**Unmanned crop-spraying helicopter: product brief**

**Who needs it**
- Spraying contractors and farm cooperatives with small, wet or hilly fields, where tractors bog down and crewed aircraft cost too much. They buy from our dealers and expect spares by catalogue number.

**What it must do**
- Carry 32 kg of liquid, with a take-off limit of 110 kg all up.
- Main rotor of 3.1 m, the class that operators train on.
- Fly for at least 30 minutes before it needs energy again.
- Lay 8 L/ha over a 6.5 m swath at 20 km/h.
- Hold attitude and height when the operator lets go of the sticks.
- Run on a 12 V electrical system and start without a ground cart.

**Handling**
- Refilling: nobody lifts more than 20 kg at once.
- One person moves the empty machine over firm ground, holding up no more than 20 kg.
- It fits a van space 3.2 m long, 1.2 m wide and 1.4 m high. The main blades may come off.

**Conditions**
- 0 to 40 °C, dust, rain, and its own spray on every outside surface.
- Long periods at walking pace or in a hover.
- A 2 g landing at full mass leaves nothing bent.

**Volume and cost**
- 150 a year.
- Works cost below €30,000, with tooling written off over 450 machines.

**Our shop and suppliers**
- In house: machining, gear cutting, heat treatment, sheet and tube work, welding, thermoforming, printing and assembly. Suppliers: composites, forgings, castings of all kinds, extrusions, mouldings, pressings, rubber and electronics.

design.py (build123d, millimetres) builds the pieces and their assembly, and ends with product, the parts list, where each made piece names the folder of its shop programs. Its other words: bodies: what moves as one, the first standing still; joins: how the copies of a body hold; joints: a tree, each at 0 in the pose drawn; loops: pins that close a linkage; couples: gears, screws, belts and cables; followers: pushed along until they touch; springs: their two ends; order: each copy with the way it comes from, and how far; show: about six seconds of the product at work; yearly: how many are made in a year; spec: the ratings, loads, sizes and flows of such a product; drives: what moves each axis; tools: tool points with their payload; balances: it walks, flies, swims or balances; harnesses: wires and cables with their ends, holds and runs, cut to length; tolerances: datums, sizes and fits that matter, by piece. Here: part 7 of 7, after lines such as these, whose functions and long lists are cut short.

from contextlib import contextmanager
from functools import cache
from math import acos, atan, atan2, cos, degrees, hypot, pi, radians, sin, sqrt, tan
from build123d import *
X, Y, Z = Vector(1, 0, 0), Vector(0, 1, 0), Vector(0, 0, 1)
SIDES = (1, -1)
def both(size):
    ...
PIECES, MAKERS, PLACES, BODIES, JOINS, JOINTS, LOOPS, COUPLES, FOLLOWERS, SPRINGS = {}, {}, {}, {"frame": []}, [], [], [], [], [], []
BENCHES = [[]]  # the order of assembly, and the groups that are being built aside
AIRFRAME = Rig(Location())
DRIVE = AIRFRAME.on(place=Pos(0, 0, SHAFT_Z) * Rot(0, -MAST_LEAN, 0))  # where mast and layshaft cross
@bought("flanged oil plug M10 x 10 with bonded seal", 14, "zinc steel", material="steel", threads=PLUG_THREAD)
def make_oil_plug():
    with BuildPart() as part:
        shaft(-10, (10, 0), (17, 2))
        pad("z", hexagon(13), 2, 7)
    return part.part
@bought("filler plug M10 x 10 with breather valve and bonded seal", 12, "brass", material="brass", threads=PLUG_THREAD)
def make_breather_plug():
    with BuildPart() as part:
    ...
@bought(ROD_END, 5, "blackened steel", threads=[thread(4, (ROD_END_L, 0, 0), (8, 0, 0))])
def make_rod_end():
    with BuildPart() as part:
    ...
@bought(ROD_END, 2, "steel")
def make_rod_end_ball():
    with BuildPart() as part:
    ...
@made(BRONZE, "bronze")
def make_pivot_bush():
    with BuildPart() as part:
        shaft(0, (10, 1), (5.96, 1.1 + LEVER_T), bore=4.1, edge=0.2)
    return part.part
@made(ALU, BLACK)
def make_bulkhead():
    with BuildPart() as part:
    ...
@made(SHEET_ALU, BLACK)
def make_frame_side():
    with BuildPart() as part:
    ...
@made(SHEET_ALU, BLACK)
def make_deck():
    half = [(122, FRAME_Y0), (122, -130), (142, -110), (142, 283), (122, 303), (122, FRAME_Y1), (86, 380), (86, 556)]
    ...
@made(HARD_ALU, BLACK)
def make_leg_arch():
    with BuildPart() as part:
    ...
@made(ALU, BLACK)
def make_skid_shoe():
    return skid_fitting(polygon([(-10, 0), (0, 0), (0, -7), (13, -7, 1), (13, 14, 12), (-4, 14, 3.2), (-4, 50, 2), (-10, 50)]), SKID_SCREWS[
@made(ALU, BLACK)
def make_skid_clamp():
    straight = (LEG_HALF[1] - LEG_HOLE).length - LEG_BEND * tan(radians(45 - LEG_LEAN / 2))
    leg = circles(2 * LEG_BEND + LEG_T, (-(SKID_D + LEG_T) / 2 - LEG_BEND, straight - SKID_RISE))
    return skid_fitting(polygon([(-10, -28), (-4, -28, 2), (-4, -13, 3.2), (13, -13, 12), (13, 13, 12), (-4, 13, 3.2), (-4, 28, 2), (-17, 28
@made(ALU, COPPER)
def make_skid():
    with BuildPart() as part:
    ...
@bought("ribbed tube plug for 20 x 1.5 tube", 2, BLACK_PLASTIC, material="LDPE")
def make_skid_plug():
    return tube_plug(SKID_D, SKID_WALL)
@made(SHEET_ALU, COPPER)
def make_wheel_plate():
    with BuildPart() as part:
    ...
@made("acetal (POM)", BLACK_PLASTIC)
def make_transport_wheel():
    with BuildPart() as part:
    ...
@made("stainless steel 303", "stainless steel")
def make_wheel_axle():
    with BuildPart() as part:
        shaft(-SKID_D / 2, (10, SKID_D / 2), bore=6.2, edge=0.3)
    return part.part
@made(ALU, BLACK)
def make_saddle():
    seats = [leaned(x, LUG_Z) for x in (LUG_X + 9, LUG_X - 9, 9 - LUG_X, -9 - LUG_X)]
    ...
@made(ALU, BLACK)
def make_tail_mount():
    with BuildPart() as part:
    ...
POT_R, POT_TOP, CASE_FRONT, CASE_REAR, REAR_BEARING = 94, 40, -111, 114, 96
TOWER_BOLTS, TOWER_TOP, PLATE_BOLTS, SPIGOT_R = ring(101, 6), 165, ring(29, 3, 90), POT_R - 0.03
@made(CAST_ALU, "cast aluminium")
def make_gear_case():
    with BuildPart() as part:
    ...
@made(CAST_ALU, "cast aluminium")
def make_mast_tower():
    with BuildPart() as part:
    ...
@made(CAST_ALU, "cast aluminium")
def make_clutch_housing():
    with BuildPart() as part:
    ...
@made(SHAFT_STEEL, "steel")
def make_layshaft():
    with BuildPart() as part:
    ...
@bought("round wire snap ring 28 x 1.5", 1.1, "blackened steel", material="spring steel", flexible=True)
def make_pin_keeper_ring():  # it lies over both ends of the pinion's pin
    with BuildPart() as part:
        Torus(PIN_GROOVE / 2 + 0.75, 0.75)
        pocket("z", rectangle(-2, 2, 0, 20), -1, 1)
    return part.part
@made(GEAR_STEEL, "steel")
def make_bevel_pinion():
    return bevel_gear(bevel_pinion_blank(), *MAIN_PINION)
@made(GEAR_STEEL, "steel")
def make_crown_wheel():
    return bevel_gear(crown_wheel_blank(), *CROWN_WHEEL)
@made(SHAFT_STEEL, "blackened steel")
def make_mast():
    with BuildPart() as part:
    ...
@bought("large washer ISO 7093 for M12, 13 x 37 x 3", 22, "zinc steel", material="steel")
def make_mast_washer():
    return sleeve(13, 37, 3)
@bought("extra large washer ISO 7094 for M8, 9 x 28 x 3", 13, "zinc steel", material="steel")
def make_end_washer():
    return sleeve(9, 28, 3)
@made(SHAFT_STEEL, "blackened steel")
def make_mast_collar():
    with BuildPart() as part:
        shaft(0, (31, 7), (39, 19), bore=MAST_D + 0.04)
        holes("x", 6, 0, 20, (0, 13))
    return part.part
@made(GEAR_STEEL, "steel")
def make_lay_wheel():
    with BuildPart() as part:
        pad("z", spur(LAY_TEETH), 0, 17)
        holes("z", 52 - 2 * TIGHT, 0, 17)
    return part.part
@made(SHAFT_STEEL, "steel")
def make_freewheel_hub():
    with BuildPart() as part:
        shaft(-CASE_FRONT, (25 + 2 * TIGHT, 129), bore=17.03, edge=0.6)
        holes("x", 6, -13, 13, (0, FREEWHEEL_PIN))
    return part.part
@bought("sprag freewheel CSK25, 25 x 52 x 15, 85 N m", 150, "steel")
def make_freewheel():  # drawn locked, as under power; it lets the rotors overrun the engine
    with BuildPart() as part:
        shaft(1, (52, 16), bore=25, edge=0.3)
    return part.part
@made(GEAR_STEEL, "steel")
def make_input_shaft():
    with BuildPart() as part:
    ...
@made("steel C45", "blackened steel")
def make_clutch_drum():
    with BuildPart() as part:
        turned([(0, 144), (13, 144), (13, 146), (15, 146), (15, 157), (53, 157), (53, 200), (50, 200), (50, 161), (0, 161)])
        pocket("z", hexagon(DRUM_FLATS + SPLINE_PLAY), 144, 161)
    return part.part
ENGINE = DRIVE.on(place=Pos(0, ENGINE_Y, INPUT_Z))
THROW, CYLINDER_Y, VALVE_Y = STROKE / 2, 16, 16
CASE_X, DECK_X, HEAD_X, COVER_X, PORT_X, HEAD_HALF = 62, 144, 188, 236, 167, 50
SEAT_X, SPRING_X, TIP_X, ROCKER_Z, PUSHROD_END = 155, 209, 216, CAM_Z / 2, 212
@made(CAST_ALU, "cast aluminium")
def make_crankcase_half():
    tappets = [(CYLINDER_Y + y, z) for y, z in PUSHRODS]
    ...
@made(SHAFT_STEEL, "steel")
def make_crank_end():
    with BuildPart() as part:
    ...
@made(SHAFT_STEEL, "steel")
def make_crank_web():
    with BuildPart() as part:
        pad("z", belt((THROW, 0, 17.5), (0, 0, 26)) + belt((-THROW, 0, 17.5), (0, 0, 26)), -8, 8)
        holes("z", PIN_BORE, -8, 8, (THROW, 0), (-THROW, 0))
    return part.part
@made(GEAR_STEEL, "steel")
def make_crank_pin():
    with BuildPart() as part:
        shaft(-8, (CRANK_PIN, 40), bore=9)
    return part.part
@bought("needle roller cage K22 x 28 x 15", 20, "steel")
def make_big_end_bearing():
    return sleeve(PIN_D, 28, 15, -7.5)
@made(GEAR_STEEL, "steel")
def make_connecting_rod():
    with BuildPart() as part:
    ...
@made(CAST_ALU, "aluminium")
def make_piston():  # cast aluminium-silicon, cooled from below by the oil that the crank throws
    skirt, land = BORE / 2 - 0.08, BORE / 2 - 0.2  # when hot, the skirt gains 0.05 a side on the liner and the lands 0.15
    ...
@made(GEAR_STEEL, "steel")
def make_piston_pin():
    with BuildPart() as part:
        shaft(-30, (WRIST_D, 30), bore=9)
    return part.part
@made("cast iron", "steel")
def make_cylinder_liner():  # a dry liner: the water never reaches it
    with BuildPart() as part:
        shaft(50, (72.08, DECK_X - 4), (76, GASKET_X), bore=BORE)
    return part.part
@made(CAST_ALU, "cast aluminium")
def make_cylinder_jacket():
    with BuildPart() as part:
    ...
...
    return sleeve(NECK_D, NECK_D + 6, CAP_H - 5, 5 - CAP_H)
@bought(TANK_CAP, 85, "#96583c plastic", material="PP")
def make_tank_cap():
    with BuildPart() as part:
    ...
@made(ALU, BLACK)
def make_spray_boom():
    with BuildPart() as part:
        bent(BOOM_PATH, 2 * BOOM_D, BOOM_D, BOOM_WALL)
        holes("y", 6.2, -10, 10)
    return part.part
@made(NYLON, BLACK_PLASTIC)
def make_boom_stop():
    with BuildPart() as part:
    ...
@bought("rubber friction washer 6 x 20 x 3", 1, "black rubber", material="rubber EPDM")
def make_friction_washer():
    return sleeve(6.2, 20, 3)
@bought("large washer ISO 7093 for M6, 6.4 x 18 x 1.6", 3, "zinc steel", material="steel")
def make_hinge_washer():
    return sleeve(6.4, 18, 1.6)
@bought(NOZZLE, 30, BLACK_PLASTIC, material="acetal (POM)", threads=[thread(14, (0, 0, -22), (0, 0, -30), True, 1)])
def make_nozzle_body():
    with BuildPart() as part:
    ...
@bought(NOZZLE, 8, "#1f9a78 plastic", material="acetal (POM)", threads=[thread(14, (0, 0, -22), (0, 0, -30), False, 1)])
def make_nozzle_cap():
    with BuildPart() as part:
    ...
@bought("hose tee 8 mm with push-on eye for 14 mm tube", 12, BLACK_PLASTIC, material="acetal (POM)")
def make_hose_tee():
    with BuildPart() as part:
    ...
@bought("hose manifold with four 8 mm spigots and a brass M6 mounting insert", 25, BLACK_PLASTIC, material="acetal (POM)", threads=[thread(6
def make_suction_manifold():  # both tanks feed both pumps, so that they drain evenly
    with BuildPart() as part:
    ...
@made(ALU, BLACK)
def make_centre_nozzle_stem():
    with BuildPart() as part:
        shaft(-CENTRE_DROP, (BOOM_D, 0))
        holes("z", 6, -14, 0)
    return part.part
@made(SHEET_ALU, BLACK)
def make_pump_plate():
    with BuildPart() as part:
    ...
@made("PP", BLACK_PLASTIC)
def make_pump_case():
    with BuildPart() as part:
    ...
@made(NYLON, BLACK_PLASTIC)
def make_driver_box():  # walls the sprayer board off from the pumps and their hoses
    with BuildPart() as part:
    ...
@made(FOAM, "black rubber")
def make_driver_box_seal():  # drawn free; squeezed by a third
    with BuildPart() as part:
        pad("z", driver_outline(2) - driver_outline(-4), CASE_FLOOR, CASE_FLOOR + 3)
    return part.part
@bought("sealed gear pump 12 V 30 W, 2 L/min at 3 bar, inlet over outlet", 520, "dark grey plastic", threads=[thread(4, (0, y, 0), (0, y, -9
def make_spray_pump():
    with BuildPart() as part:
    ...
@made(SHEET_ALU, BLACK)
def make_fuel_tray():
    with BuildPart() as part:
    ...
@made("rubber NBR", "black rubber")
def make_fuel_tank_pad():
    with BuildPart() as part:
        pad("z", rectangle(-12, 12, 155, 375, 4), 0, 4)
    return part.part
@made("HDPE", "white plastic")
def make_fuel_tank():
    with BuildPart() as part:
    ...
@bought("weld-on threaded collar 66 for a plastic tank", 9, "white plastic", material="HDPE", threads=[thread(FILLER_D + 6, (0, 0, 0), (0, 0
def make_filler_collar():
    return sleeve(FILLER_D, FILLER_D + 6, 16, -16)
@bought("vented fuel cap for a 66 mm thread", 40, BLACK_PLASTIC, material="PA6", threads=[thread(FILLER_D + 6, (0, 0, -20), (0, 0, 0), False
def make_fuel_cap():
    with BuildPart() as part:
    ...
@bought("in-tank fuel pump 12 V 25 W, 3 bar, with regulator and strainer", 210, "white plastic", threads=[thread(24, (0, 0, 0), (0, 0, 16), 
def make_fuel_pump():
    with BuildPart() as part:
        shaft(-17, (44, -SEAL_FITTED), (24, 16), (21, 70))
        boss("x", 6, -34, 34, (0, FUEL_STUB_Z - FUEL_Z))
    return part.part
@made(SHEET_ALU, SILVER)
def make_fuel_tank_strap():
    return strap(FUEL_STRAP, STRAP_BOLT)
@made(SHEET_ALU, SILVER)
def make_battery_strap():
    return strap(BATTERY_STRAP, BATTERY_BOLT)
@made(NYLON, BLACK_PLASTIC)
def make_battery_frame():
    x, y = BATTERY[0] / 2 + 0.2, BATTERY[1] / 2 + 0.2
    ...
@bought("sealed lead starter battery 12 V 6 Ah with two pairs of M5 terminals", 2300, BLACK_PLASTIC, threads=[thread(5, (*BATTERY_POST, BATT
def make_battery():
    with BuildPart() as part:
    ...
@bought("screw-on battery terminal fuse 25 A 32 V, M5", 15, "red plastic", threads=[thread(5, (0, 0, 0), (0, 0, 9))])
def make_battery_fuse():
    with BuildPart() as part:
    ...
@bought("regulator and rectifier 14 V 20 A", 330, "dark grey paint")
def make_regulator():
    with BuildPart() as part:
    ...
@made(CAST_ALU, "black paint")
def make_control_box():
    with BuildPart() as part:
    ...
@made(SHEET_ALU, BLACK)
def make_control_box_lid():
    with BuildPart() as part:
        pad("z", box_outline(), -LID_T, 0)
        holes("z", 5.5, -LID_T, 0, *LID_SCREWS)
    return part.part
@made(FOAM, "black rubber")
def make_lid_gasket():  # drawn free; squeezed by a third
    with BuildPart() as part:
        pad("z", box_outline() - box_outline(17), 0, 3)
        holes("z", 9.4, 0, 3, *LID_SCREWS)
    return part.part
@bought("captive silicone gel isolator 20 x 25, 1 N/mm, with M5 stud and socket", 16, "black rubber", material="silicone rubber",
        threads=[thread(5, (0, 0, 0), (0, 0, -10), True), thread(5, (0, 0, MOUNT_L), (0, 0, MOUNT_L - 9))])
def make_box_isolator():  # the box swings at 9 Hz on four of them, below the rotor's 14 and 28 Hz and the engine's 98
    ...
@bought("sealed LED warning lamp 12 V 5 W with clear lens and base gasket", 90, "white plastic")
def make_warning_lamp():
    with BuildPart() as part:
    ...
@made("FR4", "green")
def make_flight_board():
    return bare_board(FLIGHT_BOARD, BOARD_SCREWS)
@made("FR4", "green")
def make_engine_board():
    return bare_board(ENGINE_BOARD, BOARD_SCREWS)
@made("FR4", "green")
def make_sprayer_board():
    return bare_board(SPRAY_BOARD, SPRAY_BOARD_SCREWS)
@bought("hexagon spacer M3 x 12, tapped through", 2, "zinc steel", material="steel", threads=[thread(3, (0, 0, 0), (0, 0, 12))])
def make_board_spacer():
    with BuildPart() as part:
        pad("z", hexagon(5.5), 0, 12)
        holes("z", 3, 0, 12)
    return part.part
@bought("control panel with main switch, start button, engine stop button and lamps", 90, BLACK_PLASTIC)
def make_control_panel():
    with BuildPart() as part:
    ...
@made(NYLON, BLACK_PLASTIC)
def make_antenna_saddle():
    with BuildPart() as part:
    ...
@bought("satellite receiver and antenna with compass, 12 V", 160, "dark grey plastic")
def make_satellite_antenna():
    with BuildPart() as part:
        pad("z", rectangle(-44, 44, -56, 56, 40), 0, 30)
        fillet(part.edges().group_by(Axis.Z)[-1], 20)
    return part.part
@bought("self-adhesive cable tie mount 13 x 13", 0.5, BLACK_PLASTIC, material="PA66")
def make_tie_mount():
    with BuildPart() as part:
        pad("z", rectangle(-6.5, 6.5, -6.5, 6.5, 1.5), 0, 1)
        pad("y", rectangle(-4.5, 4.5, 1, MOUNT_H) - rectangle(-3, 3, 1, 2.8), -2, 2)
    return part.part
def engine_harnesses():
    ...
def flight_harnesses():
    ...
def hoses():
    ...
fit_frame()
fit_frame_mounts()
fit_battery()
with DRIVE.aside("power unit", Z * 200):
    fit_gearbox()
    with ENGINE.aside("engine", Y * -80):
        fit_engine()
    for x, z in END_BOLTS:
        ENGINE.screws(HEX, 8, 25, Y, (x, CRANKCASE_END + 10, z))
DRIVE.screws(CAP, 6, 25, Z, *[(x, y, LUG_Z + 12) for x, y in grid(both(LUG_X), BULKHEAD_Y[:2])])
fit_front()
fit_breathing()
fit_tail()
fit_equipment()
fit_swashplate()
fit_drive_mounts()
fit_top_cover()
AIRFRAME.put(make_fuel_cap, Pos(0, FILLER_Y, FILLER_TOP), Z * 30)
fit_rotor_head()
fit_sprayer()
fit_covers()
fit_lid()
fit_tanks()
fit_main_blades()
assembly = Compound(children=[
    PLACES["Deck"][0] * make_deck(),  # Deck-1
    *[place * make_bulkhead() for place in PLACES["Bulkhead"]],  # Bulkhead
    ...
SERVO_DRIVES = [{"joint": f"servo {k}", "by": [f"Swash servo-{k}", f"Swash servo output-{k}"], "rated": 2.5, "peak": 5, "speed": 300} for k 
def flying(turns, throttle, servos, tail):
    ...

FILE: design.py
product = {
    "name": "Unmanned crop-spraying helicopter",
    "yearly": 150,
    "pieces": PIECES,
    "bodies": BODIES,
    "joins": JOINS,
    "joints": JOINTS,
    "loops": LOOPS,
    "couples": COUPLES,
    "followers": FOLLOWERS,
    "springs": SPRINGS,
    "order": BENCHES[0],
    # Supply: the 12 V 6 Ah battery (BAT; 25 A fuse on its terminal, 20 A on the board) and the 280 W generator behind its regulator (CHARGE).
    # BAT, 60 A for seconds and unfused, as on a motorcycle: starter motor (harness Starter); the engine board pulls the starter relay, which feeds the solenoid through a 30 A fuse.
    # Relay K1, 7.7 of 16 A: the panel's main switch closes it, and the engine board holds it until the rotor has stopped. Behind it are the logic and
    #   FLIGHT_12V, 10 A (Box link): flight board, with a fuse of its own for each servo (Servos, Tail), each receiver, the satellite unit (Tail) and the lamp (Lamp).
    # Relay K2, 11.2 of 16 A, which the stop button drops. Behind it are
    #   IGN, 7.5 A: injectors, coils, crank pickup, coolant pump and its sensor, starter relay (Engine) and fuel pump (Panel), all driven by the engine board;
    #   SPRAY_12V, 7.5 A (Sprayer): sprayer board, which drives both pumps (Spray pumps). One CAN bus joins the three boards.
    "harnesses": engine_harnesses() + flight_harnesses() + hoses(),

    "tolerances": {"Gear case": {"features": [{"at": [POT_R, 0, POT_TOP - 2], "size": "H7"}]},
                   "Mast tower": {"features": [{"at": [SPIGOT_R, 0, POT_TOP - 2], "size": "h7"}]},
                   "Cylinder head": {"features": [{"at": [SEAT_X + 1, y, 0], "d": 28, "size": "H7"} for y in both(VALVE_Y)]}},
    "balances": True,
    "drives": [
        {"joint": "main rotor", "by": ["Cylinder liner-1", "Piston-1"], "rated": 200, "peak": 225, "speed": 5100},  # both pistons give 20.6 kW at 5,900 rpm, geared 6.91 to 1; one is named
        *SERVO_DRIVES,
        {"joint": "tail servo", "by": ["Tail servo-1", "Tail servo output-1"], "rated": 1, "peak": 2, "speed": 400},
        {"joint": "throttle", "by": ["Throttle body-1", "Throttle butterfly-1"], "rated": 1, "peak": 2, "speed": 400},
    ],
    "tools": [{"on": f"Spray tank-{k + 1}", "at": [s * TANK_X, TANK_Y, TANK_Z], "payload_kg": 16} for k, s in enumerate(SIDES)],
    "show": [
        flying(0.25, 28, (30, 30, 30), 27),  # lift off
        flying(0.5, 20, (0, 22, 22), 12),  # fly along the swath
        flying(0.75, 15, (10, 24, -4), -27),  # bank and turn at the headland
        flying(1, 0, (0, 0, 0), 0),  # hover
    ],
    "spec": {"grams": 70000, "size": [None, None, 1078], "volts": 12,
             "loads": [{"on": "Rotor hub-1", "newtons": 1080, "way": DRIVE.way(Z), "at": DRIVE.point(0, 0, HUB)}],  # lift at the 110 kg take-off limit
             "flows": [{"of": "air", "in": ENGINE.point(0, 0, PLENUM_Z), "out": bank.point(DECK_X + 2, CYLINDER_Y, 0), "open": {side + " inlet valve": 4}, "shut": {side + " inlet valve": 0}}
                       for side, bank in BANKS]},
}
